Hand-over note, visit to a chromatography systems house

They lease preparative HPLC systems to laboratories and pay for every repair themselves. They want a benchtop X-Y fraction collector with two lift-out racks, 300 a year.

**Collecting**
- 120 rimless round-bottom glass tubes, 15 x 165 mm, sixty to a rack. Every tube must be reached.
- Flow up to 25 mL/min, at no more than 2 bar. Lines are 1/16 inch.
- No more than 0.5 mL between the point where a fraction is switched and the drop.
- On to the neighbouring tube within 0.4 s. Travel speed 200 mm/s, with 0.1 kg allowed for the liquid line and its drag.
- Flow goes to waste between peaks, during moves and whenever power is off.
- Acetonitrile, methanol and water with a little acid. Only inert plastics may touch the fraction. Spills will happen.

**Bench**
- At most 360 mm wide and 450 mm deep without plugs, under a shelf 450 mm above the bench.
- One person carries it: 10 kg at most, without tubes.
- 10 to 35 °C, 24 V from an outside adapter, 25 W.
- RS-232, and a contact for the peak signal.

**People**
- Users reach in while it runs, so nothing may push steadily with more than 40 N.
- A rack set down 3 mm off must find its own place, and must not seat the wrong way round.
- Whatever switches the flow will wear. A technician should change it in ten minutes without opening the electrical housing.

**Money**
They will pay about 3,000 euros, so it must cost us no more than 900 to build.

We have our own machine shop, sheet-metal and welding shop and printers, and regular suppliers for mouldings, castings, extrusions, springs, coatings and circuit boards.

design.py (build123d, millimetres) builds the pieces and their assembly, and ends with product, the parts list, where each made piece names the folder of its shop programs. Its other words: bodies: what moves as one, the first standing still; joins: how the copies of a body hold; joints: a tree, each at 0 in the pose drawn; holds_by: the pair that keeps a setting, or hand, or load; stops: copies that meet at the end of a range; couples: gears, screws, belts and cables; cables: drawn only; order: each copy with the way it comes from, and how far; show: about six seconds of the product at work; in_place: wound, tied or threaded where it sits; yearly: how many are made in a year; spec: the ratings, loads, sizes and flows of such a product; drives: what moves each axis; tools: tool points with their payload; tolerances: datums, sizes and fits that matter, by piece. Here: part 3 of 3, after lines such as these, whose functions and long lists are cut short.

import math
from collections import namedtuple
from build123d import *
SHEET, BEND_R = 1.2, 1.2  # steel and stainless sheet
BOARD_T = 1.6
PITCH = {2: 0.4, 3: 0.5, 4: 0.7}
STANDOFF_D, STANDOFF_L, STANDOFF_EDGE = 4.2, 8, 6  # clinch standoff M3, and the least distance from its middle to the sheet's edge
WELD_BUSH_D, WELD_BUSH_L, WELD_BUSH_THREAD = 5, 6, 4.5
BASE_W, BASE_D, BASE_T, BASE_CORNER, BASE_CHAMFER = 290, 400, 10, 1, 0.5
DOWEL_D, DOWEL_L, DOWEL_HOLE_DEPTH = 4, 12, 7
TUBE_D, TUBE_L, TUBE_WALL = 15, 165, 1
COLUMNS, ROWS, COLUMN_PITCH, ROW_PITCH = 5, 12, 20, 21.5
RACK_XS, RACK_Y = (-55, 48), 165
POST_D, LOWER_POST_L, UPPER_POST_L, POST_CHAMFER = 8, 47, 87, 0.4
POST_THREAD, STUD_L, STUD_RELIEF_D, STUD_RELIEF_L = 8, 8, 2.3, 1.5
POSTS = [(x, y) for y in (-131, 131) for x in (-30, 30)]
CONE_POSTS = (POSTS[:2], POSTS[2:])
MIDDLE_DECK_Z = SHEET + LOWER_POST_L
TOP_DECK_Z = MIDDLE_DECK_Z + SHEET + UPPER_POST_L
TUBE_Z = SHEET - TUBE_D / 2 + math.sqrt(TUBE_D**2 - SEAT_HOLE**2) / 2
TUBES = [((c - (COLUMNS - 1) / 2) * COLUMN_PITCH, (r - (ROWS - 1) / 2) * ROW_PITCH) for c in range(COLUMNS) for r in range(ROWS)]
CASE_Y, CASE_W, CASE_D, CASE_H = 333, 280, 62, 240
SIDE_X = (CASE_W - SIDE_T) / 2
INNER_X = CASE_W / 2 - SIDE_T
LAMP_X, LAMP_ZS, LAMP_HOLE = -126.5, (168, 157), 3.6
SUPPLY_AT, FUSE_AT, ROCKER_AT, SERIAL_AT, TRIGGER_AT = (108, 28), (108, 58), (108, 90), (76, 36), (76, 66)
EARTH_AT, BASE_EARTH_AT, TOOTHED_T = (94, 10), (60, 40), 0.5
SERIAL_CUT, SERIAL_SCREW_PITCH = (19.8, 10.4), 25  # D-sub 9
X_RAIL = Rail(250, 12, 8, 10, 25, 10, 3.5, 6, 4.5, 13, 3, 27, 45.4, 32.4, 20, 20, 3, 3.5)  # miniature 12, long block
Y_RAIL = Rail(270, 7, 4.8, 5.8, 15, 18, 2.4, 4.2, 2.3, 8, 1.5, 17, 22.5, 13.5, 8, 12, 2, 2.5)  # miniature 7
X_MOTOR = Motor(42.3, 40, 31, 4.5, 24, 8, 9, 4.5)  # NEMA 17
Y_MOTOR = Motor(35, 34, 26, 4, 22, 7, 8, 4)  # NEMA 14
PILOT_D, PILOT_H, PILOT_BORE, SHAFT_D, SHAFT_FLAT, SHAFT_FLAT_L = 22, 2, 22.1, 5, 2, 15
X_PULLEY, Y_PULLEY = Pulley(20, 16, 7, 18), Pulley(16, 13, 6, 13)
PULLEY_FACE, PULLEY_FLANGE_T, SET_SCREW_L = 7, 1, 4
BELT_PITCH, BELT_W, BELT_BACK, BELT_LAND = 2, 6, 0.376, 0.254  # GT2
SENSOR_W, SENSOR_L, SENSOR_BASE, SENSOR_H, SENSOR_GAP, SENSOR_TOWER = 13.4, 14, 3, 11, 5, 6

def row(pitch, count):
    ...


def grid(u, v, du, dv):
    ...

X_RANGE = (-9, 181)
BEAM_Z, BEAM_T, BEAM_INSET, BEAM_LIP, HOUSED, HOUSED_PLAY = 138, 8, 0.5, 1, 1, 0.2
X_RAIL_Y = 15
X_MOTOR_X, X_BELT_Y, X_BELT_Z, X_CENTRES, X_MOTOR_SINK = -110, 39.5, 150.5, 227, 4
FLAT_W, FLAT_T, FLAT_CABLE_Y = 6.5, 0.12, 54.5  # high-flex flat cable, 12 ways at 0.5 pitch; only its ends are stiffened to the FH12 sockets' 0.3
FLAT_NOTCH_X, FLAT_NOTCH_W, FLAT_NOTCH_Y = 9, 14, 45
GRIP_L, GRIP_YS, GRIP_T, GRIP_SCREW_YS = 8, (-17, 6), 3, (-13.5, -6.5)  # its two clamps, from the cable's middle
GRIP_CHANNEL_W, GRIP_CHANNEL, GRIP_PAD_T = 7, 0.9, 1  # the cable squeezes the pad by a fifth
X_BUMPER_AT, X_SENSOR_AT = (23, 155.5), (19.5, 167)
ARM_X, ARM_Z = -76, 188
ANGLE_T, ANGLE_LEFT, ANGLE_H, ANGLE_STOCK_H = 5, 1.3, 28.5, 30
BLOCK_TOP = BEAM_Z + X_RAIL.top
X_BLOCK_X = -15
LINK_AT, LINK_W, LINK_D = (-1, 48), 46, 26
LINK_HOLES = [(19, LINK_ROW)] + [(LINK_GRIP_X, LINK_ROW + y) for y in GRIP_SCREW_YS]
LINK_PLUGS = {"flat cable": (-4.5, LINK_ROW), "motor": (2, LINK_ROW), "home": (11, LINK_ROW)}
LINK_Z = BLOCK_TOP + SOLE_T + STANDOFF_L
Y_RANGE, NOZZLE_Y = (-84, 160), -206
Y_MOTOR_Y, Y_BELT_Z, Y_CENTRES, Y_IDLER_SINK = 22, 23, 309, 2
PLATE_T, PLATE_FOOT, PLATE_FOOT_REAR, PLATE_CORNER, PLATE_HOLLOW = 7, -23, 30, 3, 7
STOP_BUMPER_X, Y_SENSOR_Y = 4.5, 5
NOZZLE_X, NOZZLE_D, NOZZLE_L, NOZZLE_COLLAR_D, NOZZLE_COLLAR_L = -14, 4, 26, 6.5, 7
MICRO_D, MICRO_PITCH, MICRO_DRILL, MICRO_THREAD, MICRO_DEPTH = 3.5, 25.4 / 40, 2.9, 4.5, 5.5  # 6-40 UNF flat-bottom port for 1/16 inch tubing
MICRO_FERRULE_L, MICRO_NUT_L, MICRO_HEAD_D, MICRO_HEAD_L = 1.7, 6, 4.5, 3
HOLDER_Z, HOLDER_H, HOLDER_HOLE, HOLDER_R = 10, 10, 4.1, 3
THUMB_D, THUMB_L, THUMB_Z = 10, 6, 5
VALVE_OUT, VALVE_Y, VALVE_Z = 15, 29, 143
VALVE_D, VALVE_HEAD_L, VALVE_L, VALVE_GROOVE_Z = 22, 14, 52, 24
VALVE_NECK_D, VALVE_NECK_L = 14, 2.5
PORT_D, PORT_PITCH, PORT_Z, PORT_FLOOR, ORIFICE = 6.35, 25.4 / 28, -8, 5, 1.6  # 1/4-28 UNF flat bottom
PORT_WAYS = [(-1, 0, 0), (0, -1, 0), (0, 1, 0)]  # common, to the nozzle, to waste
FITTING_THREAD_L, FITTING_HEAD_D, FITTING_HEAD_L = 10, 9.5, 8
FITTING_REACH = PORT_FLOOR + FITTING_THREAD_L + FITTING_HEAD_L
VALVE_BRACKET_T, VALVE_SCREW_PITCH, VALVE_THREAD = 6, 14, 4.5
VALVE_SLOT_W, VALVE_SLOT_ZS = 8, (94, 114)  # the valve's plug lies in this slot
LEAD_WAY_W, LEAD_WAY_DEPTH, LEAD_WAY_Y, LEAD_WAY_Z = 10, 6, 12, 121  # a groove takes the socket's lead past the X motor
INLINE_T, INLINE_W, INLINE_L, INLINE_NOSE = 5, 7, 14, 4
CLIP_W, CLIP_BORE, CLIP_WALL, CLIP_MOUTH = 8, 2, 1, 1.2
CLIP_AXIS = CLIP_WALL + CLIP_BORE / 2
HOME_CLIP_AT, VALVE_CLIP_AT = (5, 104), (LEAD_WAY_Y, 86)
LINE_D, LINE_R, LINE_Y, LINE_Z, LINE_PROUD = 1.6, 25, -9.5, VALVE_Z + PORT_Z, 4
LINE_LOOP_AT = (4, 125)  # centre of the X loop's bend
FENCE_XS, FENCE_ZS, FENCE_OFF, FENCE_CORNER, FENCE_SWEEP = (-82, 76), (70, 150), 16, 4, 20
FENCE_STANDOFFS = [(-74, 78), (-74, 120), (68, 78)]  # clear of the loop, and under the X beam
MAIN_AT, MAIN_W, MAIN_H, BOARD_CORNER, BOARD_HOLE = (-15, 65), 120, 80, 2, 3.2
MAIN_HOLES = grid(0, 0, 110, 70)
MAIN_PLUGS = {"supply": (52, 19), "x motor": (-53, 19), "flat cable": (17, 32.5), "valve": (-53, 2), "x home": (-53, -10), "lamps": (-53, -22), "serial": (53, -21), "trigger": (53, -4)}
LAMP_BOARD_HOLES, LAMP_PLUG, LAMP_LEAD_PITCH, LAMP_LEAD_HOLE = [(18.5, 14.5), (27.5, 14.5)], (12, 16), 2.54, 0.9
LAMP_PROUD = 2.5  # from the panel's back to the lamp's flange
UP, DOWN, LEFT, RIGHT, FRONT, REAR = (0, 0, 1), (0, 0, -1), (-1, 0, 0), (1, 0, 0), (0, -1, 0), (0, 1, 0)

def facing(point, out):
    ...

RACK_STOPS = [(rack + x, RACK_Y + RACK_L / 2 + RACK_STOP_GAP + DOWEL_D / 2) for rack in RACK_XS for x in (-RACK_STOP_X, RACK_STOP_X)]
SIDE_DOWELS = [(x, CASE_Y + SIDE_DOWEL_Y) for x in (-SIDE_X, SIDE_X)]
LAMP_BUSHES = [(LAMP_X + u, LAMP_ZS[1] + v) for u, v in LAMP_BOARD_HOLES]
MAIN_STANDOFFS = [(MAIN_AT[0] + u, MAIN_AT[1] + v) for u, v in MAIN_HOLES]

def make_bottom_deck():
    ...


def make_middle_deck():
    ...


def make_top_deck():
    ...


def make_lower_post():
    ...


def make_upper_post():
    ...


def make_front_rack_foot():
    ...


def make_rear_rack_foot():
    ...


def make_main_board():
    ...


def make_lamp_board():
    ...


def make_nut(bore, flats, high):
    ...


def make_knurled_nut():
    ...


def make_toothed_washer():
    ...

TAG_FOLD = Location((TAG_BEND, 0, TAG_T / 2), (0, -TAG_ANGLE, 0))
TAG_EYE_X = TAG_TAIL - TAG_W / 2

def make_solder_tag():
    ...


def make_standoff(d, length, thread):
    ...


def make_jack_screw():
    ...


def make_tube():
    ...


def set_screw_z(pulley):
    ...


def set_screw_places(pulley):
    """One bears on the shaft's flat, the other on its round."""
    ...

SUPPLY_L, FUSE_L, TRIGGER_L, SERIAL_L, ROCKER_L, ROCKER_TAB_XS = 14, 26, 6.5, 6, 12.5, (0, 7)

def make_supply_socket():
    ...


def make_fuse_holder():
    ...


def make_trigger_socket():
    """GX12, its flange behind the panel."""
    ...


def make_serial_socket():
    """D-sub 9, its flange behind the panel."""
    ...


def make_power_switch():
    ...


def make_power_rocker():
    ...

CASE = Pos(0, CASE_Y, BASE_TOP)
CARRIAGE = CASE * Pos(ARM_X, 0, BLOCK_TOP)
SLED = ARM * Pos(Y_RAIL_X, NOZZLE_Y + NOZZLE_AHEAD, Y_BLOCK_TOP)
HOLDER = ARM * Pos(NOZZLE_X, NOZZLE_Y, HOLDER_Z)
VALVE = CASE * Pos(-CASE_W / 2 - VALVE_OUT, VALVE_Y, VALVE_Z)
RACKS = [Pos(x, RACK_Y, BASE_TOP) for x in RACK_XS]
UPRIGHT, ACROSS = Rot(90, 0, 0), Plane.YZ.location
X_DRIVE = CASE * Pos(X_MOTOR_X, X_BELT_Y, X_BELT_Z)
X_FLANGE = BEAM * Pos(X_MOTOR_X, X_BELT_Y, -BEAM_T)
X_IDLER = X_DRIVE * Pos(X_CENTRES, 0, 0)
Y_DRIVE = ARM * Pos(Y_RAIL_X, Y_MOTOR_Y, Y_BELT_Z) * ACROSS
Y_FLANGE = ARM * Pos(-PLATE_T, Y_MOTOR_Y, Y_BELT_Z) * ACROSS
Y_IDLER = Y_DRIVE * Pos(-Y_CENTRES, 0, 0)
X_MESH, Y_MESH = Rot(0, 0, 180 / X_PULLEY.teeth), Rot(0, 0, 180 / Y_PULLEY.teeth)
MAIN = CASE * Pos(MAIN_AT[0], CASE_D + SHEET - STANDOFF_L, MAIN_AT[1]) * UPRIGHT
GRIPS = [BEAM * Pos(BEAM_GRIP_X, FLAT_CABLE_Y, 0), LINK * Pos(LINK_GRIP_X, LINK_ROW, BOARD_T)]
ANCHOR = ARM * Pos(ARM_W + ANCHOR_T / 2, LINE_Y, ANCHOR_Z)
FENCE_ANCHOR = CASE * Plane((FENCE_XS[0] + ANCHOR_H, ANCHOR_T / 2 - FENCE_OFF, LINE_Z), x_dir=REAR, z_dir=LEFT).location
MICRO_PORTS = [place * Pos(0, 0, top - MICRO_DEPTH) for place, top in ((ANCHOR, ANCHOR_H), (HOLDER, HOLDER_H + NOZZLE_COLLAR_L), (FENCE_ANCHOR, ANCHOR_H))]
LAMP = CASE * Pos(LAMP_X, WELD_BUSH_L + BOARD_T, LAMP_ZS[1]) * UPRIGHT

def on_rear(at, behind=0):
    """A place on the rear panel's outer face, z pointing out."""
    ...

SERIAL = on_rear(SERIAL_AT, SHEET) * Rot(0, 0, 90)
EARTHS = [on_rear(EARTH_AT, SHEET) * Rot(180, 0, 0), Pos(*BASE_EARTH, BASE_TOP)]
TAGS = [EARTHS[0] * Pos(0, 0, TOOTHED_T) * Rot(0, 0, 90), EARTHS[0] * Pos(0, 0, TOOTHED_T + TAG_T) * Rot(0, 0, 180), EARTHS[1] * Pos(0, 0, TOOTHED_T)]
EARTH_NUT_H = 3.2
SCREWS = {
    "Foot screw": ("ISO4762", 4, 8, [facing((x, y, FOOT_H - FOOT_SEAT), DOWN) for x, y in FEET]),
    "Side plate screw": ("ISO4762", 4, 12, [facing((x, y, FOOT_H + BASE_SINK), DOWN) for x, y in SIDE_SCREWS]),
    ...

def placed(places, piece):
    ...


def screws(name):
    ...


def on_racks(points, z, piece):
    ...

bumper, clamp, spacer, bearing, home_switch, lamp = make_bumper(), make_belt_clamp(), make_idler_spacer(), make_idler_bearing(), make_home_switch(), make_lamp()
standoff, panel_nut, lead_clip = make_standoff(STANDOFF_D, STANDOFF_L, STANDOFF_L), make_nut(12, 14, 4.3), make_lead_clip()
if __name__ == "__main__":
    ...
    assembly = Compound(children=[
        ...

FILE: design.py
        *placed([CASE * facing((x, CASE_D + SHEET, z), FRONT) for x, z in MAIN_STANDOFFS], standoff),  # Main standoff
        MAIN * make_main_board(),  # Main board-1
        *screws("Main board screw"),  # Main board screw
        *placed([CASE * facing((x, 0, z), REAR) for x, z in LAMP_BUSHES], make_standoff(WELD_BUSH_D, WELD_BUSH_L, WELD_BUSH_THREAD)),  # Weld bush
        LAMP * make_lamp_board(),  # Lamp board-1
        *screws("Lamp board screw"),  # Lamp board screw
        CASE * Pos(LAMP_X, LAMP_PROUD, LAMP_ZS[0]) * UPRIGHT * lamp,  # Status lamp-1
        CASE * Pos(LAMP_X, LAMP_PROUD, LAMP_ZS[1]) * UPRIGHT * lamp,  # Power lamp-1
        on_rear(SUPPLY_AT) * make_supply_socket(),  # Supply socket-1
        on_rear(SUPPLY_AT, SHEET + 4.3) * panel_nut,  # Supply socket nut-1
        on_rear(FUSE_AT) * make_fuse_holder(),  # Fuse holder-1
        on_rear(FUSE_AT, SHEET + 4.3) * panel_nut,  # Fuse holder nut-1
        on_rear(ROCKER_AT) * make_power_switch(),  # Power switch-1
        on_rear(ROCKER_AT, -1) * Rot(0, -10, 0) * make_power_rocker(),  # Power rocker-1
        SERIAL * make_serial_socket(),  # Serial socket-1
        *placed([SERIAL * Pos(x, 0, SHEET) for x in row(SERIAL_SCREW_PITCH, 2)], make_jack_screw()),  # Jack screw
        on_rear(TRIGGER_AT, SHEET) * make_trigger_socket(),  # Trigger socket-1
        on_rear(TRIGGER_AT) * make_nut(12, 14, 2),  # Trigger socket nut-1
        *placed(EARTHS, make_toothed_washer()),  # Toothed washer
        *placed(TAGS, make_solder_tag()),  # Earth tag
        *screws("Earth screw"),  # Earth screw
        *screws("Base earth screw"),  # Base earth screw
        on_rear(EARTH_AT) * make_nut(4, 7, EARTH_NUT_H),  # Earth nut-1
        on_rear(EARTH_AT, -EARTH_NUT_H) * make_knurled_nut(),  # Earth terminal nut-1

        *placed(RACKS, make_bottom_deck()),  # Bottom deck
        *on_racks([(0, 0)], MIDDLE_DECK_Z, make_middle_deck()),  # Middle deck
        *on_racks([(0, 0)], TOP_DECK_Z, make_top_deck()),  # Top deck
        *on_racks(POSTS, SHEET, make_lower_post()),  # Lower post
        *on_racks(POSTS, MIDDLE_DECK_Z + SHEET, make_upper_post()),  # Upper post
        *on_racks(CONE_POSTS[0], 0, make_front_rack_foot()),  # Front rack foot
        *on_racks(CONE_POSTS[1], 0, make_rear_rack_foot()),  # Rear rack foot
        *screws("Rack foot screw"),  # Rack foot screw
        *screws("Rack top screw"),  # Rack top screw
        *on_racks(TUBES, TUBE_Z, make_tube()),  # Test tube
    ])


# ================================================================ product
def copies(*names, count=None):
    return [f"{name}-{k + 1}" for name in names for k in range(count or len(SCREWS[name][3]))]


def one(*names):
    return copies(*names, count=1)


def spot(frame, *point):
    return [round(v, 3) for v in (frame * Pos(*point)).position]


def made(name, material, finish, **more):
    return {name: {"folder": name.lower().replace(" ", "_"), "material": material, "finish": finish, **more}}


def bought(name, what, material, finish, grams, **more):
    return {name: {"bought": what, "material": material, "finish": finish, "grams": grams, **more}}


def thread(male, d, start, end, pitch=None):
    return {"male": male, "d": d, "pitch": pitch or PITCH[d], "from": list(start), "to": list(end)}


def rail_unit(axis, rail, what, grams):
    holes = [thread(False, rail.thread, (x, y, rail.top), (x, y, rail.top - rail.deep)) for x, y in grid(0, 0, rail.along, rail.across)]
    return bought(f"{axis} rail", what, "stainless steel 440C", "ground steel", grams[0]) | bought(f"{axis} rail block", what, "stainless steel 440C", "ground steel", grams[1], threads=holes)


def motor_unit(axis, motor, what, grams):
    holes = [thread(False, 3, (x, y, 0), (x, y, -motor.deep)) for x, y in grid(0, 0, motor.holes, motor.holes)]
    return (bought(f"{axis} motor caps", what, "die-cast aluminium", "aluminium", grams[0], threads=holes) | bought(f"{axis} motor stator", what, "laminated steel", "black paint", grams[1])
            | bought(f"{axis} motor shaft", what, "stainless steel 303", "ground steel", grams[2]))


def belt_drive(axis, pulley, centres, grams):
    drive = f"motor pulley GT2, {pulley.teeth} teeth, 6 mm belt, bore 5, flanges {pulley.flange}, tapped M3 twice"
    idler = f"idler pulley GT2, {pulley.teeth} teeth, 6 mm belt, bore 3, flanges {pulley.idler_flange}, on two shielded stainless ball bearings"
    z, rim, length = set_screw_z(pulley), pulley.flange / 2, BELT_PITCH * (centres + pulley.teeth)
    return (bought(f"{axis} pulley", drive, "aluminium 6061", "aluminium", grams, threads=[thread(False, 3, (SHAFT_D / 2, 0, z), (rim, 0, z)), thread(False, 3, (0, SHAFT_D / 2, z), (0, rim, z))])
            | {f"{axis} set screw": {"bought": f"ISO4026 M3x{SET_SCREW_L}"}}
            | bought(f"{axis} idler wheel", idler, "aluminium 6061", "aluminium", 0.7 * grams) | bought(f"{axis} idler bearing", idler, "stainless steel 440C", "stainless steel", 0.9)
            | bought(f"{axis} belt", f"timing belt GT2 round-tooth 2 mm, 6 wide, endless, {length} long, {length // BELT_PITCH} teeth", "rubber", "black rubber", round(0.0074 * length, 1), flexible=True))


def panel_unit(name, what, material, finish, grams, reach, nut):
    return (bought(name, what, material, finish, grams, threads=[thread(True, 12, (0, 0, 0), (0, 0, reach), 1)])
            | bought(f"{name} nut", what, "brass, nickel-plated", "nickel", nut / 2, threads=[thread(False, 12, (0, 0, 0), (0, 0, nut), 1)]))


def valve_neck(male, length):
    return thread(male, VALVE_NECK_D, (0, 0, -VALVE_HEAD_L), (0, 0, length - VALVE_HEAD_L), 0.5)


def dowel_tolerances(datums, holes):
    return {"general": "ISO 2768-mK", "datums": datums + holes, "features": [{"at": at, "position": 0.1} for at in holes]}


def put(names, way, travel=30, **more):
    return {"put": names, "from": list(way), "travel": travel, **more}


def group(name, *steps):
    return {"group": name, "steps": list(steps)}


def passing(body, *points):
    """Points of a cable in the housing, each with its direction."""
    return [[body, spot(CASE, *at), [round(v, 3) for v in Vector(way).normalized()]] for at, way in points]


def run(body, radius, *corners):
    """A cable's way on one body, as straight runs between corners in the housing, bent to that radius."""
    corners = [Vector(c) for c in corners]
    ways = [(b - a).normalized() for a, b in zip(corners, corners[1:])]
    points = [(corners[0], ways[0])]
    for corner, into, onward in zip(corners[1:], ways, ways[1:]):
        reach = radius * math.tan(math.radians(into.get_angle(onward)) / 2)
        points += [(corner - into * reach, into), (corner + onward * reach, onward)]
    return passing(body, *points, (corners[-1], ways[-1]))


def lead(cores, d, finish, body, *corners):
    return {"d": d, "cores": cores, "finish": finish, "through": run(body, 3.2 * d, *corners)}


def main_plug(name, lane, beside=0):
    """The last two corners of a lead that runs along y = lane to its plug on the main board."""
    x, z = MAIN_AT[0] + MAIN_PLUGS[name][0], MAIN_AT[1] + MAIN_PLUGS[name][1] + beside
    return (x, lane, z), (x, MAIN_FACE - PLUG_H, z)


def down_to_plug(name, x, lane):
    corner, plug = main_plug(name, lane)
    return (x, lane, corner[2]), corner, plug


def link_plug(name, z):
    x, y = ARM_X + LINK_AT[0] + LINK_PLUGS[name][0], LINK_AT[1] + LINK_PLUGS[name][1]
    return (x, y, z), (x, y, LINK_Z + BOARD_T + PLUG_H)


def tag(at, behind, dx=0, dz=0):
    """A terminal behind the rear panel."""
    return at[0] + dx, CASE_D + SHEET - behind, at[1] + dz


def before(point, lane):
    return point[0], lane, point[2]


def in_case(frame, *point):
    return tuple(spot(CASE.inverse() * frame, *point))


ALUMINIUM, BLACK = "aluminium 6061-T6", "#1d1f27 paint"
BLACK_SCREWS = ("Arm cover screw",)
LAMP_NAME = "diffused 3 mm LED, {}, 2 mA, leads cut after soldering"
VALVE_NAME = "3-way solenoid isolation valve, PEEK and PTFE, 1/4-28 ports, orifice 1.6, 2 bar, 24 V 3 W"
ROCKER_NAME = "snap-in rocker switch KCD1, 21 x 15, 1-pole, 6 A"
INLINE_NAME = "in-line plug and socket, 2 poles at 2 mm pitch, keyed and latching, 50 V 2 A"
FOOT_NAME = "rubber foot 20 x 10, screw hole M4, 9 kg"
BLOCK_ASIDE = {"X": 160, "Y": 120}
DOWEL_COPIES = copies("Dowel", count=len(SIDE_DOWELS)) + copies("Rack stop pin", count=len(RACK_STOPS))
TUBE_COPIES = copies("Test tube", count=len(RACKS) * len(TUBES))


def rail_screws(axis, way):
    """The last third or so of the rail's screws go in first, then the block is pushed along to uncover the others."""
    names, block = copies(f"{axis} rail screw"), f"{axis} rail block-1"
    half = len(names) * 2 // 3
    return [put(names[half:], UP), put(names[:half], UP, aside={block: [BLOCK_ASIDE[axis] * v for v in way]})]


def set_screws(axis, frame, pulley):
    return [put([f"{axis} set screw-{k + 1}"], [round(v, 4) for v in Plane(frame * place).z_dir], 10) for k, place in enumerate(set_screw_places(pulley))]


def rack_steps(k):
    own = lambda name, count=len(POSTS): copies(name, count=(k + 1) * count)[-count:]
    return [group(f"rack {k + 1}", {"put": [f"Bottom deck-{k + 1}"]}, put(own("Lower post"), UP), put(own("Front rack foot", 2) + own("Rear rack foot", 2), DOWN), put(own("Rack foot screw"), DOWN),
                  put([f"Middle deck-{k + 1}"], UP), put(own("Upper post"), UP), put([f"Top deck-{k + 1}"], UP), put(own("Rack top screw"), UP),
                  put(TUBE_COPIES[k * len(TUBES):(k + 1) * len(TUBES)], UP, TUBE_L)),
            {"put": [f"@rack {k + 1}"], "path": [[0, 0, 5], [0, -320, 0]]}]


def go_to(rack, column, line):
    """The joints' values that bring the nozzle over a tube, counted from its rack's left rear."""
    nozzle = spot(HOLDER, 0, 0, 0)
    return {"x": RACK_XS[rack] + TUBES[0][0] + column * COLUMN_PITCH - nozzle[0], "y": RACK_Y + TUBES[-1][1] - line * ROW_PITCH - nozzle[1]}


# The leads inside the housing
MAIN_FACE, PLUG_H, FLAT_MOUTH, FLAT_LIFT = CASE_D + SHEET - STANDOFF_L - BOARD_T, 6, 6.3, 0.7
X_MOTOR_LEAD = (X_MOTOR_X, X_BELT_Y - X_MOTOR.side / 2 + 2, BEAM_Z - BEAM_T + 0.6 * X_MOTOR.rear - X_MOTOR.length)
Y_MOTOR_LEAD = (ARM_X - PLATE_T + 0.6 * Y_MOTOR.rear - Y_MOTOR.length, Y_MOTOR_Y, ARM_Z + Y_BELT_Z - Y_MOTOR.side / 2 + 2)
WALL_LANE = CLIP_AXIS - INNER_X
X_HOME_LEAD = (WALL_LANE, X_SENSOR_AT[0] - 5.5, X_SENSOR_AT[1] - SENSOR_TOWER / 2)

Y_HOME_LEAD = (link_plug("home", 0)[0][0], Y_SENSOR_Y + SENSOR_L - SENSOR_TOWER / 2, ARM_Z + ANGLE_T + SENSOR_BASE / 2)
LAMP_LEAD = (LAMP_X + LAMP_PLUG[0] - 6.3, WELD_BUSH_L + BOARD_T + 2.4, LAMP_ZS[1] + LAMP_PLUG[1])
VALVE_LEAD = (-CASE_W / 2 - VALVE_OUT + VALVE_D / 2, VALVE_Y, VALVE_Z - VALVE_L + 2.5)
PLUG_TAIL, SOCKET_TAIL = [(-SIDE_X, VALVE_Y, VALVE_SLOT_ZS[1] - length) for length in (INLINE_L, 0)]
SUPPLY_PLUS, SUPPLY_MINUS = tag(SUPPLY_AT, SUPPLY_L + 4.5), tag(SUPPLY_AT, SUPPLY_L + 4.5, dz=4)
MINUS_SIDE = tag(SUPPLY_AT, SUPPLY_L + 2.5, -1.1, 4)
MINUS_EYE, PANEL_EYE, BASE_EYE = [in_case(place * TAG_FOLD, TAG_EYE_X, 0, 0) for place in TAGS]
FUSE_IN, FUSE_OUT = [tag(FUSE_AT, FUSE_L + 4.5, dz=dz) for dz in (-4, 4)]
SWITCH_OUT, SWITCH_IN = [tag(ROCKER_AT, ROCKER_L + 7.5, dx) for dx in ROCKER_TAB_XS]
SERIAL_CUPS, TRIGGER_CUPS = tag(SERIAL_AT, SHEET + SERIAL_L), tag(TRIGGER_AT, SHEET + TRIGGER_L + 3.5, 1.9, 1.9)
FLAT_X, FLAT_Z, FLAT_TOP = MAIN_AT[0] + MAIN_PLUGS["flat cable"][0], BEAM_Z + FLAT_T / 2, LINK_Z + BOARD_T + FLAT_T / 2
FLAT_FIXED, FLAT_MOVING = [in_case(grip, -GRIP_L / 2, 0, 0)[0] for grip in GRIPS]
FLAT_END, FLAT_LOOP, FLAT_RUNS = link_plug("flat cable", 0)[0][0] - FLAT_MOUTH, (FLAT_TOP - FLAT_Z) / 2, 99  # both straight runs together
FLAT_TURN = (FLAT_FIXED + FLAT_MOVING - FLAT_RUNS) / 2
OUTLET = (-CASE_W / 2 - VALVE_OUT, VALVE_Y - FITTING_REACH, LINE_Z)
ANCHOR_IN, DROP = in_case(ANCHOR, 0, 0, 0), in_case(HOLDER, 0, 0, HOLDER_H - NOZZLE_L - LINE_PROUD)
ANCHOR_OUT, INLET, FENCE_IN = [in_case(port, 0, 0, MICRO_NUT_L + MICRO_HEAD_L) for port in MICRO_PORTS]
FENCE_OUT = in_case(FENCE_ANCHOR, 0, 0, 0)
LOOP_FOOT, LOOP_SIDE = (LINE_LOOP_AT[0], FENCE_OUT[1], LINE_LOOP_AT[1] - LINE_R), (LINE_LOOP_AT[0] + LINE_R, LINE_Y, LINE_LOOP_AT[1])
ARCH_SPAN = Vector(INLET[:2]) - Vector(ANCHOR_OUT[:2])
ARCH_CROWN = Vector(INLET) - ARCH_SPAN / 2 + Vector(UP) * ARCH_SPAN.length / 2
CABLES = [
    lead(1, 1.6, "red plastic", "frame", SUPPLY_PLUS, before(SUPPLY_PLUS, 20), before(FUSE_IN, 20), FUSE_IN),
    lead(1, 1.6, "red plastic", "frame", FUSE_OUT, before(FUSE_OUT, 20), before(SWITCH_IN, 20), SWITCH_IN),
    lead(1, 1.6, "red plastic", "frame", SWITCH_OUT, before(SWITCH_OUT, 26), *main_plug("supply", 26, 2)),
    lead(1, 1.6, "black plastic", "frame", SUPPLY_MINUS, before(SUPPLY_MINUS, 26), *main_plug("supply", 26, -2)),
    lead(3, 2.5, "grey plastic", "frame", SERIAL_CUPS, before(SERIAL_CUPS, 34), *main_plug("serial", 34)),
    lead(4, 3, "grey plastic", "frame", TRIGGER_CUPS, before(TRIGGER_CUPS, 34), *main_plug("trigger", 34)),
    lead(4, 3, "black plastic", "frame", X_MOTOR_LEAD, before(X_MOTOR_LEAD, 6), *main_plug("x motor", 6)),
    lead(3, 2, "grey plastic", "frame", X_HOME_LEAD, (WALL_LANE, 10, BLOCK_TOP + 8), (WALL_LANE, 10, BLOCK_TOP), (WALL_LANE, HOME_CLIP_AT[0], BEAM_Z + 2), *down_to_plug("x home", WALL_LANE, HOME_CLIP_AT[0])),
    lead(3, 2, "grey plastic", "frame", LAMP_LEAD, (LAMP_X - 1, *LAMP_LEAD[1:]), (LAMP_X - 1, LAMP_LEAD[1], BLOCK_TOP), (LAMP_X - 1, 2, BEAM_Z + 2), (LAMP_X - 1, 2, BEAM_Z - 2 * BEAM_T),
         (LAMP_X + 3, 2, BEAM_Z - 3 * BEAM_T), *down_to_plug("lamps", LAMP_X + 3, 2)),
    # With the valve's two screws out, plug and socket are drawn from their slot and parted; the housing stays shut.
    lead(2, 2, "black plastic", "frame", VALVE_LEAD, (*PLUG_TAIL[:2], VALVE_LEAD[2]), PLUG_TAIL),
    lead(2, 2, "black plastic", "frame", SOCKET_TAIL, (*SOCKET_TAIL[:2], LEAD_WAY_Z), (-SIDE_X, LEAD_WAY_Y, LEAD_WAY_Z), (WALL_LANE + 10, LEAD_WAY_Y, LEAD_WAY_Z),
         (WALL_LANE, LEAD_WAY_Y, VALVE_CLIP_AT[1] + CLIP_W), *down_to_plug("valve", WALL_LANE, LEAD_WAY_Y)),
    lead(1, 1.6, "green plastic", "frame", MINUS_EYE, before(MINUS_EYE, MINUS_SIDE[1]), (MINUS_EYE[0], *MINUS_SIDE[1:]), MINUS_SIDE),
    lead(1, 1.6, "green plastic", "frame", PANEL_EYE, (PANEL_EYE[0], BASE_EYE[1], EARTH_AT[1] + 2), (*BASE_EYE[:2], EARTH_AT[1] + 2), BASE_EYE),
    lead(4, 3, "black plastic", "arm", Y_MOTOR_LEAD, (*Y_MOTOR_LEAD[:2], ARM_Z - 2.5), (FLAT_END - 4, FLAT_CABLE_Y, ARM_Z - 2.5), *link_plug("motor", ARM_Z - 2.5)),
    lead(3, 2, "grey plastic", "arm", Y_HOME_LEAD, *link_plug("home", Y_HOME_LEAD[2])),
    # High-flex flat cable: folded once above the main board, clamped on the beam and on the link board, and rolling behind the guide in a loop between the two.
    # Its two ends have their contacts on opposite faces, and way 1 runs at the rear, so that pin 1 meets pin 1 in the two FH12 bottom-contact sockets
    {"d": FLAT_T, "finish": "white plastic",
     "through": run("frame", 4, (FLAT_X, MAIN_FACE - FLAT_LIFT, MAIN_AT[1] + MAIN_PLUGS["flat cable"][1] + FLAT_MOUTH), (FLAT_X, MAIN_FACE - FLAT_LIFT, MAIN_AT[1] + MAIN_H / 2 + 5),
                    (FLAT_NOTCH_X - 2, FLAT_CABLE_Y, BEAM_Z - 2 * BEAM_T), (FLAT_NOTCH_X - 2, FLAT_CABLE_Y, FLAT_Z), (FLAT_FIXED, FLAT_CABLE_Y, FLAT_Z))
     + passing("arm", ((FLAT_TURN, FLAT_CABLE_Y, FLAT_Z), LEFT), ((FLAT_TURN - FLAT_LOOP, FLAT_CABLE_Y, FLAT_Z + FLAT_LOOP), UP), ((FLAT_TURN, FLAT_CABLE_Y, FLAT_TOP), RIGHT),
               ((FLAT_MOVING + GRIP_L, FLAT_CABLE_Y, FLAT_TOP), RIGHT), ((FLAT_END, FLAT_CABLE_Y, LINK_Z + BOARD_T + FLAT_LIFT), RIGHT))},
    # PTFE line, 1/16 inch with a 0.8 bore, 730 long and 0.37 mL, gripped by ferrules at the valve, both anchors and the nozzle. A fixed length of 85 goes round the housing's corner
    # to the fence. The slack for X, 240 long, rolls behind the fence, at a radius of 24 or more and 10 or more behind the racks' decks;
    # that for Y, 320 long, stands between two upright ferrules as an arch, 45 to 140 high, which bears itself above the arm
    {"d": LINE_D, "finish": "clear",
     "through": passing("frame", (OUTLET, FRONT), ((OUTLET[0] + LINE_R, OUTLET[1] - LINE_R, LINE_Z), RIGHT), (FENCE_IN, RIGHT), (FENCE_OUT, RIGHT), (LOOP_FOOT, RIGHT), (LOOP_SIDE, UP))
     + passing("arm", (ANCHOR_IN, UP), (ANCHOR_OUT, UP), (ARCH_CROWN, ARCH_SPAN)) + passing("head", (INLET, DOWN), (DROP, DOWN))},
]

product = {
    "name": "HPLC fraction collector, X-Y robot with two racks",
    "yearly": 300,
    "pieces": {
        **made("Base plate", ALUMINIUM, "aluminium"), **made("Left side plate", ALUMINIUM, "aluminium"), **made("Right side plate", ALUMINIUM, "aluminium"),
        **made("X beam", ALUMINIUM, "aluminium"), **made("Front panel", "steel DC01", BLACK), **made("Rear panel", "steel DC01", BLACK), **made("Hood", "steel DC01", BLACK),
        **made("Valve bracket", ALUMINIUM, "black anodised"), **made("X carriage", ALUMINIUM, "black anodised"), **made("Idler slide", ALUMINIUM, "aluminium"),
        **made("Tension spring", "spring steel", "steel"), **made("Idler spacer", "stainless steel 303", "stainless steel"), **made("Belt clamp", ALUMINIUM, "aluminium"),
        **made("Cable bracket", "steel DC01", "zinc steel"), **made("Cable guide", "steel DC01", "zinc steel"), **made("Cable clamp", ALUMINIUM, "aluminium"),
        **made("Line anchor", ALUMINIUM, "aluminium"), **made("Y motor plate", ALUMINIUM, "black anodised"),
        **made("Arm beam", "aluminium 6063-T6", "#e9ebef paint"), **made("Arm cover", "aluminium 5052-H32", "#e9ebef paint"), **made("Arm cap", ALUMINIUM, "aluminium"),
        **made("Y stop", ALUMINIUM, "aluminium"), **made("Y carriage", ALUMINIUM, "aluminium"), **made("Nozzle holder", ALUMINIUM, "aluminium"), **made("Nozzle", "acetal (POM)", "white plastic"),
        **made("Bottom deck", "stainless steel 304", "stainless steel"), **made("Middle deck", "stainless steel 304", "stainless steel"), **made("Top deck", "stainless steel 304", "stainless steel"),
        **made("Lower post", "stainless steel 303", "stainless steel", threads=[thread(True, 3, (0, 0, LOWER_POST_L + STUD_RELIEF_L), (0, 0, LOWER_POST_L + STUD_L)), thread(False, 3, (0, 0, 0), (0, 0, POST_THREAD))]),
        **made("Upper post", "stainless steel 303", "stainless steel", threads=[thread(False, 3, (0, 0, z), (0, 0, abs(z - POST_THREAD))) for z in (0, UPPER_POST_L)]),
        **made("Front rack foot", "stainless steel 303", "stainless steel"), **made("Rear rack foot", "stainless steel 303", "stainless steel"),
        **made("Rack spring", "stainless spring steel 301", "stainless steel"),
        **made("Line fence", "steel DC01", BLACK),
        **made("Main board", "FR4", "green plastic"), **made("Link board", "FR4", "green plastic"), **made("Lamp board", "FR4", "green plastic"),
        **{name: {"bought": f"{standard} M{d}x{length}", "finish": "black steel" if name in BLACK_SCREWS else "stainless steel"} for name, (standard, d, length, _) in SCREWS.items()},
        "Y idler nut": {"bought": "ISO4032 M3"}, **{name: {"bought": f"ISO2338 {DOWEL_D}x{DOWEL_L}", "finish": "stainless steel"} for name in ("Dowel", "Rack stop pin")},
        "Earth nut": {"bought": "ISO4032 M4", "finish": "stainless steel"}, "Earth terminal nut": {"bought": "DIN466 M4", "finish": "stainless steel"},
        **bought("Earth tag", "solder tag M4, tail bent up 45 deg", "brass, tinned", "tinned", 0.147),
        **bought("Toothed washer", "toothed lock washer DIN 6797 A 4.3", "stainless spring steel 301", "stainless steel", 0.1),
        "Main standoff": {"bought": f"STANDOFF M3x{STANDOFF_L}"}, "Link standoff": {"bought": f"STANDOFF M3x{STANDOFF_L}"},
        "Fence standoff": {"bought": f"STANDOFF M3x{FENCE_OFF}", "finish": "stainless steel"}, "Fence nut": {"bought": "CLINCH M3", "finish": "stainless steel"},
        **bought("Status lamp", LAMP_NAME.format("yellow, milky lens"), "epoxy", "#b9c4b4 plastic", 0.1), **bought("Power lamp", LAMP_NAME.format("green"), "epoxy", "#b9cc7a plastic", 0.1),
        **bought("Weld bush", "tapped weld bush M3, 5 x 6, ISO 13918 IT, steel 4.8", "mild steel S235", BLACK, 0.7, threads=[thread(False, 3, (0, 0, WELD_BUSH_L), (0, 0, WELD_BUSH_L - WELD_BUSH_THREAD))]),
        **bought("Jack screw", "D-sub jack screw M3 x 5 + 6, 5.5 across flats, brass", "brass", "nickel", 1.1, threads=[thread(True, 3, (0, 0, 0), (0, 0, -6))]),
        **bought("Thumb screw", "knurled thumb screw M3 x 6, with collar, head 10 x 7.5", "stainless steel 303", "nickel", 2.9, threads=[thread(True, 3, (0, 0, 0), (0, 0, -THUMB_L))]),
        **bought("Foot", FOOT_NAME, "rubber", "black rubber", 2.8), **bought("Foot washer", FOOT_NAME, "zinc steel", "zinc steel", 0.6),
        **bought("Bumper", "push-in rubber bumper 5 x 3, for a 3 mm hole", "rubber", "black rubber", 0.1),
        **bought("Valve socket", INLINE_NAME, "pa66", "black plastic", 0.3), **bought("Valve plug", INLINE_NAME, "pa66", "black plastic", 0.3),
        **bought("Cable pad", f"self-adhesive silicone rubber pad {GRIP_L} x {FLAT_W} x {GRIP_PAD_T}, 40 Shore A", "silicone", "black rubber", 0.06),
        **bought("Lead clip", "self-adhesive cord clip 8 x 8, for leads to 2 mm", "pa66", "#e9ebef plastic", 0.1),
        **bought("Test tube", f"rimless test tube {TUBE_D} x {TUBE_L}, borosilicate", "glass", "clear", 16, prop=True),
        **rail_unit("X", X_RAIL, "profile rail and carriage miniature 12, long, 250 long, 3.72 kN, stainless", (163, 54)),
        **rail_unit("Y", Y_RAIL, "profile rail and carriage miniature 7, standard, 270 long, 0.98 kN, stainless", (59, 10)),
        **motor_unit("X", X_MOTOR, "NEMA stepper motor 17, 42 x 40, D shaft 5, 0.42 N m", (53.2, 222.6, 4.1)),
        **motor_unit("Y", Y_MOTOR, "NEMA stepper motor 14, 35 x 34, D shaft 5, 0.18 N m", (32.2, 134, 3.8)),
        **belt_drive("X", X_PULLEY, X_CENTRES, 6), **belt_drive("Y", Y_PULLEY, Y_CENTRES, 3.3),
        **bought("Home switch", "slotted optical home switch, 5 mm gap, 5 V 15 mA, NPN, with lead", "pbt", "black plastic", 1.5),
        **bought("Valve head", VALVE_NAME, "PEEK", "#c9bfae plastic", 6,
                 threads=[thread(False, 3, (x, 0, 0), (x, 0, -VALVE_THREAD)) for x in row(VALVE_SCREW_PITCH, 2)] + [valve_neck(False, VALVE_NECK_L)]
                 + [thread(False, PORT_D, (x * VALVE_D / 2, y * VALVE_D / 2, PORT_Z), (x * PORT_FLOOR, y * PORT_FLOOR, PORT_Z), PORT_PITCH) for x, y, _ in PORT_WAYS]),
        **bought("Valve coil", VALVE_NAME, "stainless steel 430", "nickel", 76, threads=[valve_neck(True, VALVE_NECK_L - 0.5)]),
        **bought("Tube fitting", "flangeless nut and ferrule 1/4-28 for 1/16 inch tubing", "ETFE", "#8db4f0 plastic", 1.2, threads=[thread(True, PORT_D, (0, 0, 0), (0, 0, FITTING_THREAD_L), PORT_PITCH)]),
        **bought("Line nut", "flangeless nut and ferrule 6-40 for 1/16 inch tubing", "PEEK", "#e4dfd2 plastic", 0.1,
                 threads=[thread(True, MICRO_D, (0, 0, MICRO_FERRULE_L), (0, 0, MICRO_NUT_L), MICRO_PITCH)]),
        **panel_unit("Supply socket", "DC power socket 5.5 x 2.5 for a panel, M12, 24 V 5 A", "pa6, glass-filled", "black plastic", 2.6, -SUPPLY_L, 4.3),
        **panel_unit("Fuse holder", "panel fuse holder 5 x 20, M12, with fuse T 1.25 A", "pa66", "black plastic", 5, -FUSE_L / 2, 4.3),
        **panel_unit("Trigger socket", "GX12 panel socket, 4 pins, 125 V 5 A", "zinc alloy, nickel plated", "nickel", 6.2, 9.5, 2),
        **bought("Serial socket", "D-sub 9 panel socket, RS-232, with M3 bushes", "zinc steel", "nickel", 6, threads=[thread(False, 3, (x, 0, 0), (x, 0, -5)) for x in row(SERIAL_SCREW_PITCH, 2)]),
        **bought("Power switch", ROCKER_NAME, "pa66", "black plastic", 2.8), **bought("Power rocker", ROCKER_NAME, "pa66", "black plastic", 0.9),
    },
    "bodies": {
        "frame": ["Base plate-1"],
        "arm": one("X rail block", "X carriage", "Belt clamp", "Cable bracket", "Link board", "Arm beam", "Arm cover", "Arm cap", "Y stop", "Y rail", "Y motor plate", "Y motor caps", "Y motor stator",
                   "Y belt", "Y idler bearing", "Y idler nut", "Line anchor", "Line nut")
        + ["Bumper-3", "Bumper-4", "Home switch-2", "Idler spacer-2", "Cable clamp-2", "Cable pad-2"] + copies("Link standoff", count=len(LINK_HOLES))
        + copies("X block screw", "X clamp screw", "Cable bracket screw", "Link board screw", "Arm root screw", "Arm cover screw", "Arm end screw", "Y switch screw", "Y rail screw", "Motor plate screw",
                 "Y motor screw", "Y idler screw", "Y tension screw", "Link clamp screw", "Anchor screw"),
        "head": one("Y rail block", "Y carriage", "Nozzle holder", "Nozzle", "Thumb screw") + ["Belt clamp-2", "Line nut-2"] + copies("Y block screw", "Y clamp screw", "Holder screw"),
        "x rotor": one("X motor shaft", "X pulley") + copies("X set screw", count=2), "x idler": one("X idler wheel"),
        "y rotor": one("Y motor shaft", "Y pulley") + copies("Y set screw", count=2), "y idler": one("Y idler wheel"),
        "rocker": one("Power rocker"),
    },
    # The bushes are stud-welded before coating, the standoffs and the fence's nut clinched after it; "glue" is the clips' and pads' own adhesive.
    # Set screws, idler axles and the steel threads of both carriages get medium thread lock.
    "joins": [
        *[[dowel, "Base plate-1", "press"] for dowel in DOWEL_COPIES],
        *[[standoff, host, "press"] for name, host, places in (("Main standoff", "Rear panel-1", MAIN_HOLES), ("Link standoff", "Cable bracket-1", LINK_HOLES),
                                                              ("Fence standoff", "Line fence-1", FENCE_STANDOFFS)) for standoff in copies(name, count=len(places))],
        ["Fence nut-1", "Line fence-1", "press"],
        *[[bumper, host, "press"] for bumper, host in zip(copies("Bumper", count=4), one("Left side plate", "Right side plate", "Arm cap", "Y stop"))],
        *[[bush, "Front panel-1", "weld"] for bush in copies("Weld bush", count=len(LAMP_BUSHES))],
        ["Power switch-1", "Rear panel-1", "snap"], ["Cable pad-1", "Cable clamp-1", "glue"], ["Cable pad-2", "Cable clamp-2", "glue"],
        ["Lead clip-1", "Left side plate-1", "glue"], ["Lead clip-2", "Left side plate-1", "glue"],
        ["Status lamp-1", "Lamp board-1", "solder"], ["Power lamp-1", "Lamp board-1", "solder"],
        *[[deck, "Base plate-1", "rests"] for deck in copies("Bottom deck", count=len(RACKS))],
        *[[tube, f"Bottom deck-{k // len(TUBES) + 1}", "rests"] for k, tube in enumerate(TUBE_COPIES)],
    ],
    "joints": [
        {"name": "x", "type": "slide", "on": "frame", "moves": "arm", "at": spot(CARRIAGE, X_BLOCK_X, X_RAIL_Y, 0), "axis": RIGHT, "range": X_RANGE},
        {"name": "y", "type": "slide", "on": "arm", "moves": "head", "at": spot(SLED, 0, 0, 0), "axis": REAR, "range": Y_RANGE},
        {"name": "x motor", "type": "hinge", "on": "frame", "moves": "x rotor", "at": spot(X_FLANGE, 0, 0, 0), "axis": UP},
        {"name": "x idler", "type": "hinge", "on": "frame", "moves": "x idler", "at": spot(X_IDLER, 0, 0, 0), "axis": UP},
        {"name": "y motor", "type": "hinge", "on": "arm", "moves": "y rotor", "at": spot(Y_FLANGE, 0, 0, 0), "axis": RIGHT},
        {"name": "y idler", "type": "hinge", "on": "arm", "moves": "y idler", "at": spot(Y_IDLER, 0, 0, 0), "axis": RIGHT},
        {"name": "power", "type": "hinge", "on": "frame", "moves": "rocker", "at": spot(on_rear(ROCKER_AT), 0, 0, 1), "axis": DOWN, "range": [0, 20], "holds_by": one("Power rocker", "Power switch")},
    ],
    "stops": [
        {"joint": "x", "at": X_RANGE[0], "between": ["X carriage-1", "Bumper-1"]}, {"joint": "x", "at": X_RANGE[1], "between": ["X carriage-1", "Bumper-2"]},
        {"joint": "y", "at": Y_RANGE[0], "between": ["Y carriage-1", "Bumper-3"]}, {"joint": "y", "at": Y_RANGE[1], "between": ["Y carriage-1", "Bumper-4"]},
    ],
    "couples": [
        {"follows": "x motor", "drive": "x", "ratio": 360 / (X_PULLEY.teeth * BELT_PITCH), "between": ["X pulley-1", "Belt clamp-1"], "belt": "X belt-1"},
        {"follows": "x idler", "drive": "x motor", "ratio": 1, "between": ["X idler wheel-1", "X pulley-1"], "belt": "X belt-1"},
        {"follows": "y motor", "drive": "y", "ratio": 360 / (Y_PULLEY.teeth * BELT_PITCH), "between": ["Y pulley-1", "Belt clamp-2"], "belt": "Y belt-1"},
        {"follows": "y idler", "drive": "y motor", "ratio": 1, "between": ["Y idler wheel-1", "Y pulley-1"], "belt": "Y belt-1"},
    ],
    # Rated is about a third of each motor's holding force at its pulley (66 and 35 N); the peak is what the drivers' sense resistors allow: 0.66 of 1.7 A, and 0.4 of 0.8 A.
    "drives": [
        {"joint": "x", "by": one("X motor stator", "X motor shaft"), "rated": 20, "peak": 26, "speed": 200},
        {"joint": "y", "by": one("Y motor stator", "Y motor shaft"), "rated": 11, "peak": 17, "speed": 200},
    ],
    "tools": [{"on": "Nozzle-1", "at": spot(HOLDER, 0, 0, HOLDER_H - NOZZLE_L), "payload_kg": 0.1}],
    # Supply rails: 24 V 2.5 A from an outside adapter with an earthed minus (not drawn), through supply socket, T 1.25 A fuse and power switch, which cuts both drives and the valve;
    #   5 V 0.5 A from the main board's step-down converter, for the home switches; 3.3 V 0.1 A from its regulator, for logic and lamps.
    # X motor: driver U4, 0.66 A a phase, four-core lead.  Y motor: driver U5, 0.4 A a phase, flat cable (two ways a wire), link board, four-core lead.
    # X home switch: three-core lead to J5.  Y home switch: three-core lead, link board, flat cable.
    # Valve: 0.2 A resettable fuse F1 and transistor Q1, 0.13 A, two-core lead with a plug in the side plate's slot.
    # Lamps: three-core lead to J6.  RS-232: J7.  Peak trigger and pump pause: J8.  Neither axis has a brake or an encoder.
    # All three boards are coated with parylene C, their sockets masked.
    # Earth: the terminal on the rear panel is wired to the supply's minus and to the base. Threads, dowel holes, screw seats and the lands
    #   under the toothed washers and socket shells are masked when coating, so that plates, covers and arm are bonded to it.
    #   The racks are loose ware with no electric part: they stand on the anodising, in anodised seats, and a leaf spring screwed to the base bonds each.
    "cables": CABLES,
    # Slide lock and motor plate screws are tightened once the belts are taut, the beam screws once the frame stands on its dowels,
    # and the leads are plugged in before the front panel goes on; each screw is listed once, where it goes in
    "order": [
        {"put": ["Base plate-1"]},
        put(copies("Rack spring", count=len(RACKS)), UP), put(copies("Rack spring screw"), UP),
        put(DOWEL_COPIES, UP), put(["Toothed washer-2"], UP), put(["Earth tag-3"], UP), put(one("Base earth screw"), UP),
        *[put([foot, washer], DOWN) for foot, washer in zip(copies("Foot", count=4), copies("Foot washer", count=4))], put(copies("Foot screw"), DOWN),
        group("left side", {"put": one("Left side plate")}, put(["Bumper-1"], RIGHT), put(["Home switch-1"], RIGHT), put(copies("X switch screw"), RIGHT),
              put(one("Valve bracket"), LEFT), put(copies("Valve bracket screw"), RIGHT), put(copies("Lead clip", count=2), RIGHT)),
        group("right side", {"put": one("Right side plate")}, put(["Bumper-2"], LEFT)),
        *[group(f"cable clamp {k}", {"put": [f"Cable clamp-{k}"]}, put([f"Cable pad-{k}"], DOWN)) for k in (1, 2)],
        group("x frame", {"put": one("X beam")}, put(one("X motor caps", "X motor stator", "X motor shaft"), DOWN, 40), put(copies("X motor screw"), UP), put(one("X pulley"), UP), *set_screws("X", X_DRIVE * X_MESH, X_PULLEY),
              put(one("X rail", "X rail block"), UP), *rail_screws("X", RIGHT), put(one("Tension spring"), UP), put(one("Idler slide"), UP), put(copies("Slide lock screw"), UP),
              put(["Idler spacer-1"], UP), put(one("X idler wheel", "X idler bearing"), UP), put(copies("X idler screw"), UP), put(["@cable clamp 1"], UP), put(copies("Beam clamp screw"), UP),
              {"put": one("X carriage"), "path": [[0, 1, 0], [0, 0, 30]]}, put(copies("X block screw"), UP),
              # With the carriage at mid-stroke and the slide locked right in, the belt is hung on the idler and passed over the pulley's flange; then the slide is let go.
              {"put": one("X belt"), "in_place": "wound"},
              {"put": ["Belt clamp-1"], "path": [[0, 3, 0], [0, 0, 40]]}, put(copies("X clamp screw"), REAR), put(one("Cable guide"), REAR), put(copies("Cable guide screw"), UP),
              put(["@left side"], LEFT), put(["@right side"], RIGHT), put(copies("Beam screw")[:2], LEFT), put(copies("Beam screw")[2:], RIGHT)),
        put(["@x frame"], UP), put(copies("Side plate screw"), DOWN),
        group("cable bracket", {"put": one("Cable bracket")}, put(copies("Link standoff", count=len(LINK_HOLES)), DOWN), put(one("Link board"), UP), put(copies("Link board screw"), UP)),
        put(["@cable bracket"], UP, 50), put(copies("Cable bracket screw"), UP), put(["@cable clamp 2"], UP), put(copies("Link clamp screw"), UP),
        group("y stop", {"put": one("Y stop")}, put(["Bumper-4"], FRONT)),
        group("arm", {"put": one("Arm beam")}, put(one("Y rail", "Y rail block"), UP), *rail_screws("Y", REAR), put(one("Y carriage"), UP), put(copies("Y block screw"), UP),
              put(["@y stop"], UP), put(copies("Arm end screw")[2:], DOWN),
              put(copies("Y idler screw"), RIGHT), put(["Idler spacer-2"], LEFT), put(one("Y idler wheel", "Y idler bearing"), LEFT), put(one("Y idler nut"), LEFT)),
        put(["@arm"], UP), put(copies("Arm root screw"), UP), put(["Home switch-2"], UP), put(copies("Y switch screw"), UP),
        group("y motor", {"put": one("Y motor plate")}, put(one("Y motor caps", "Y motor stator", "Y motor shaft"), LEFT), put(copies("Y motor screw"), RIGHT), put(one("Y pulley"), RIGHT),
              *set_screws("Y", Y_DRIVE * Y_MESH, Y_PULLEY)),
        # The belt is hung on the idler while it is slack, and the pulley is hooked into it as the motor is offered up.
        {"put": one("Y belt"), "in_place": "wound"}, {"put": ["@y motor"], "path": [[-10, 0, 0], [0, 0, 70]]}, put(copies("Motor plate screw"), LEFT, 15), put(one("Y tension screw"), REAR),
        {"put": ["Belt clamp-2"], "path": [[0, 0, 4], [-40, 0, 0]]}, put(copies("Y clamp screw"), UP),
        put(one("Arm cover"), UP, 40), put(copies("Arm cover screw"), RIGHT), put(one("Line anchor"), RIGHT), put(one("Anchor screw"), RIGHT),
        group("cap", {"put": one("Arm cap")}, put(["Bumper-3"], REAR)), put(["@cap"], FRONT), put(copies("Arm end screw")[:2], DOWN),
        put(one("Nozzle holder"), LEFT), put(copies("Holder screw"), LEFT), put(one("Nozzle"), UP, 40), put(one("Thumb screw"), LEFT),
        group("rear", {"put": one("Rear panel")}, put(copies("Main standoff", count=4), REAR), put(one("Main board"), FRONT), put(copies("Main board screw"), FRONT),
              put(one("Supply socket"), REAR), put(one("Supply socket nut"), FRONT), put(one("Fuse holder"), REAR, 40), put(one("Fuse holder nut"), FRONT, 40),
              put(one("Power switch", "Power rocker"), REAR), put(one("Serial socket"), FRONT), put(copies("Jack screw", count=2), REAR), put(one("Trigger socket"), FRONT), put(one("Trigger socket nut"), REAR),
              put(["Toothed washer-1"], FRONT), put(["Earth tag-1"], FRONT), put(["Earth tag-2"], FRONT), put(one("Earth screw"), FRONT), put(one("Earth nut"), REAR), put(one("Earth terminal nut"), REAR)),
        put(["@rear"], REAR, 50), put(copies("Rear panel screw"), REAR),
        put(one("Valve socket", "Valve plug"), LEFT), put(one("Valve head", "Valve coil"), LEFT), put(copies("Valve screw"), UP),
        group("lamps", {"put": one("Lamp board")}, put(one("Status lamp", "Power lamp"), FRONT)),
        group("fence", {"put": one("Line fence")}, put(copies("Fence standoff", count=len(FENCE_STANDOFFS)), FRONT), put(one("Fence nut"), FRONT),
              put(["Line anchor-2"], REAR), put(one("Fence anchor screw"), REAR)),
        group("front", {"put": one("Front panel")}, put(copies("Weld bush", count=2), REAR), put(["@lamps"], REAR), put(copies("Lamp board screw"), REAR),
              put(["@fence"], FRONT), put(copies("Fence screw"), REAR)),
        {"put": ["@front"], "path": [[0, -15, 0], [CASE_W, 0, 0]]}, put(copies("Front panel screw"), FRONT),
        put(one("Hood"), UP, 100), put(copies("Hood screw")[:2], LEFT), put(copies("Hood screw")[2:], RIGHT),
        *[put([f"Tube fitting-{k + 1}"], way) for k, way in enumerate(PORT_WAYS)], put(copies("Line nut", count=2), UP), put(["Line nut-3"], LEFT),
        *rack_steps(0), *rack_steps(1),
    ],
    "show": [
        {"move": {"x": X_RANGE[0] + 2, "y": Y_RANGE[1] - 2}, "seconds": 1.3},
        *[{"move": go_to(0, 0, line), "seconds": 0.4} for line in range(3)],
        {"move": go_to(1, COLUMNS - 1, ROWS - 1), "seconds": 1.6},
        {"move": go_to(1, COLUMNS - 1, ROWS - 2), "seconds": 0.4}, {"move": go_to(1, COLUMNS - 2, ROWS - 2), "seconds": 0.4},
        {"move": {"x": 0, "y": 0}, "seconds": 1.4},
    ],
    "tolerances": {
        "Base plate": dowel_tolerances([(0, BASE_D / 2, 0)], [(x, y, -DOWEL_L / 4) for x, y in SIDE_DOWELS]),
    },
    # The flow is stated through the open valve only, for 25 mL/min at most; the line carries it on to the nozzle
    "spec": {"size": [323, 409, 260], "grams": 8000, "volts": 24, "watts": 25, "celsius": [10, 35],
             "flows": [{"of": "water", "bar": 2, "in": spot(VALVE, 2 - FITTING_REACH, 0, PORT_Z), "out": spot(VALVE, 0, 2 - FITTING_REACH, PORT_Z), "bore": 0.8}]},
}
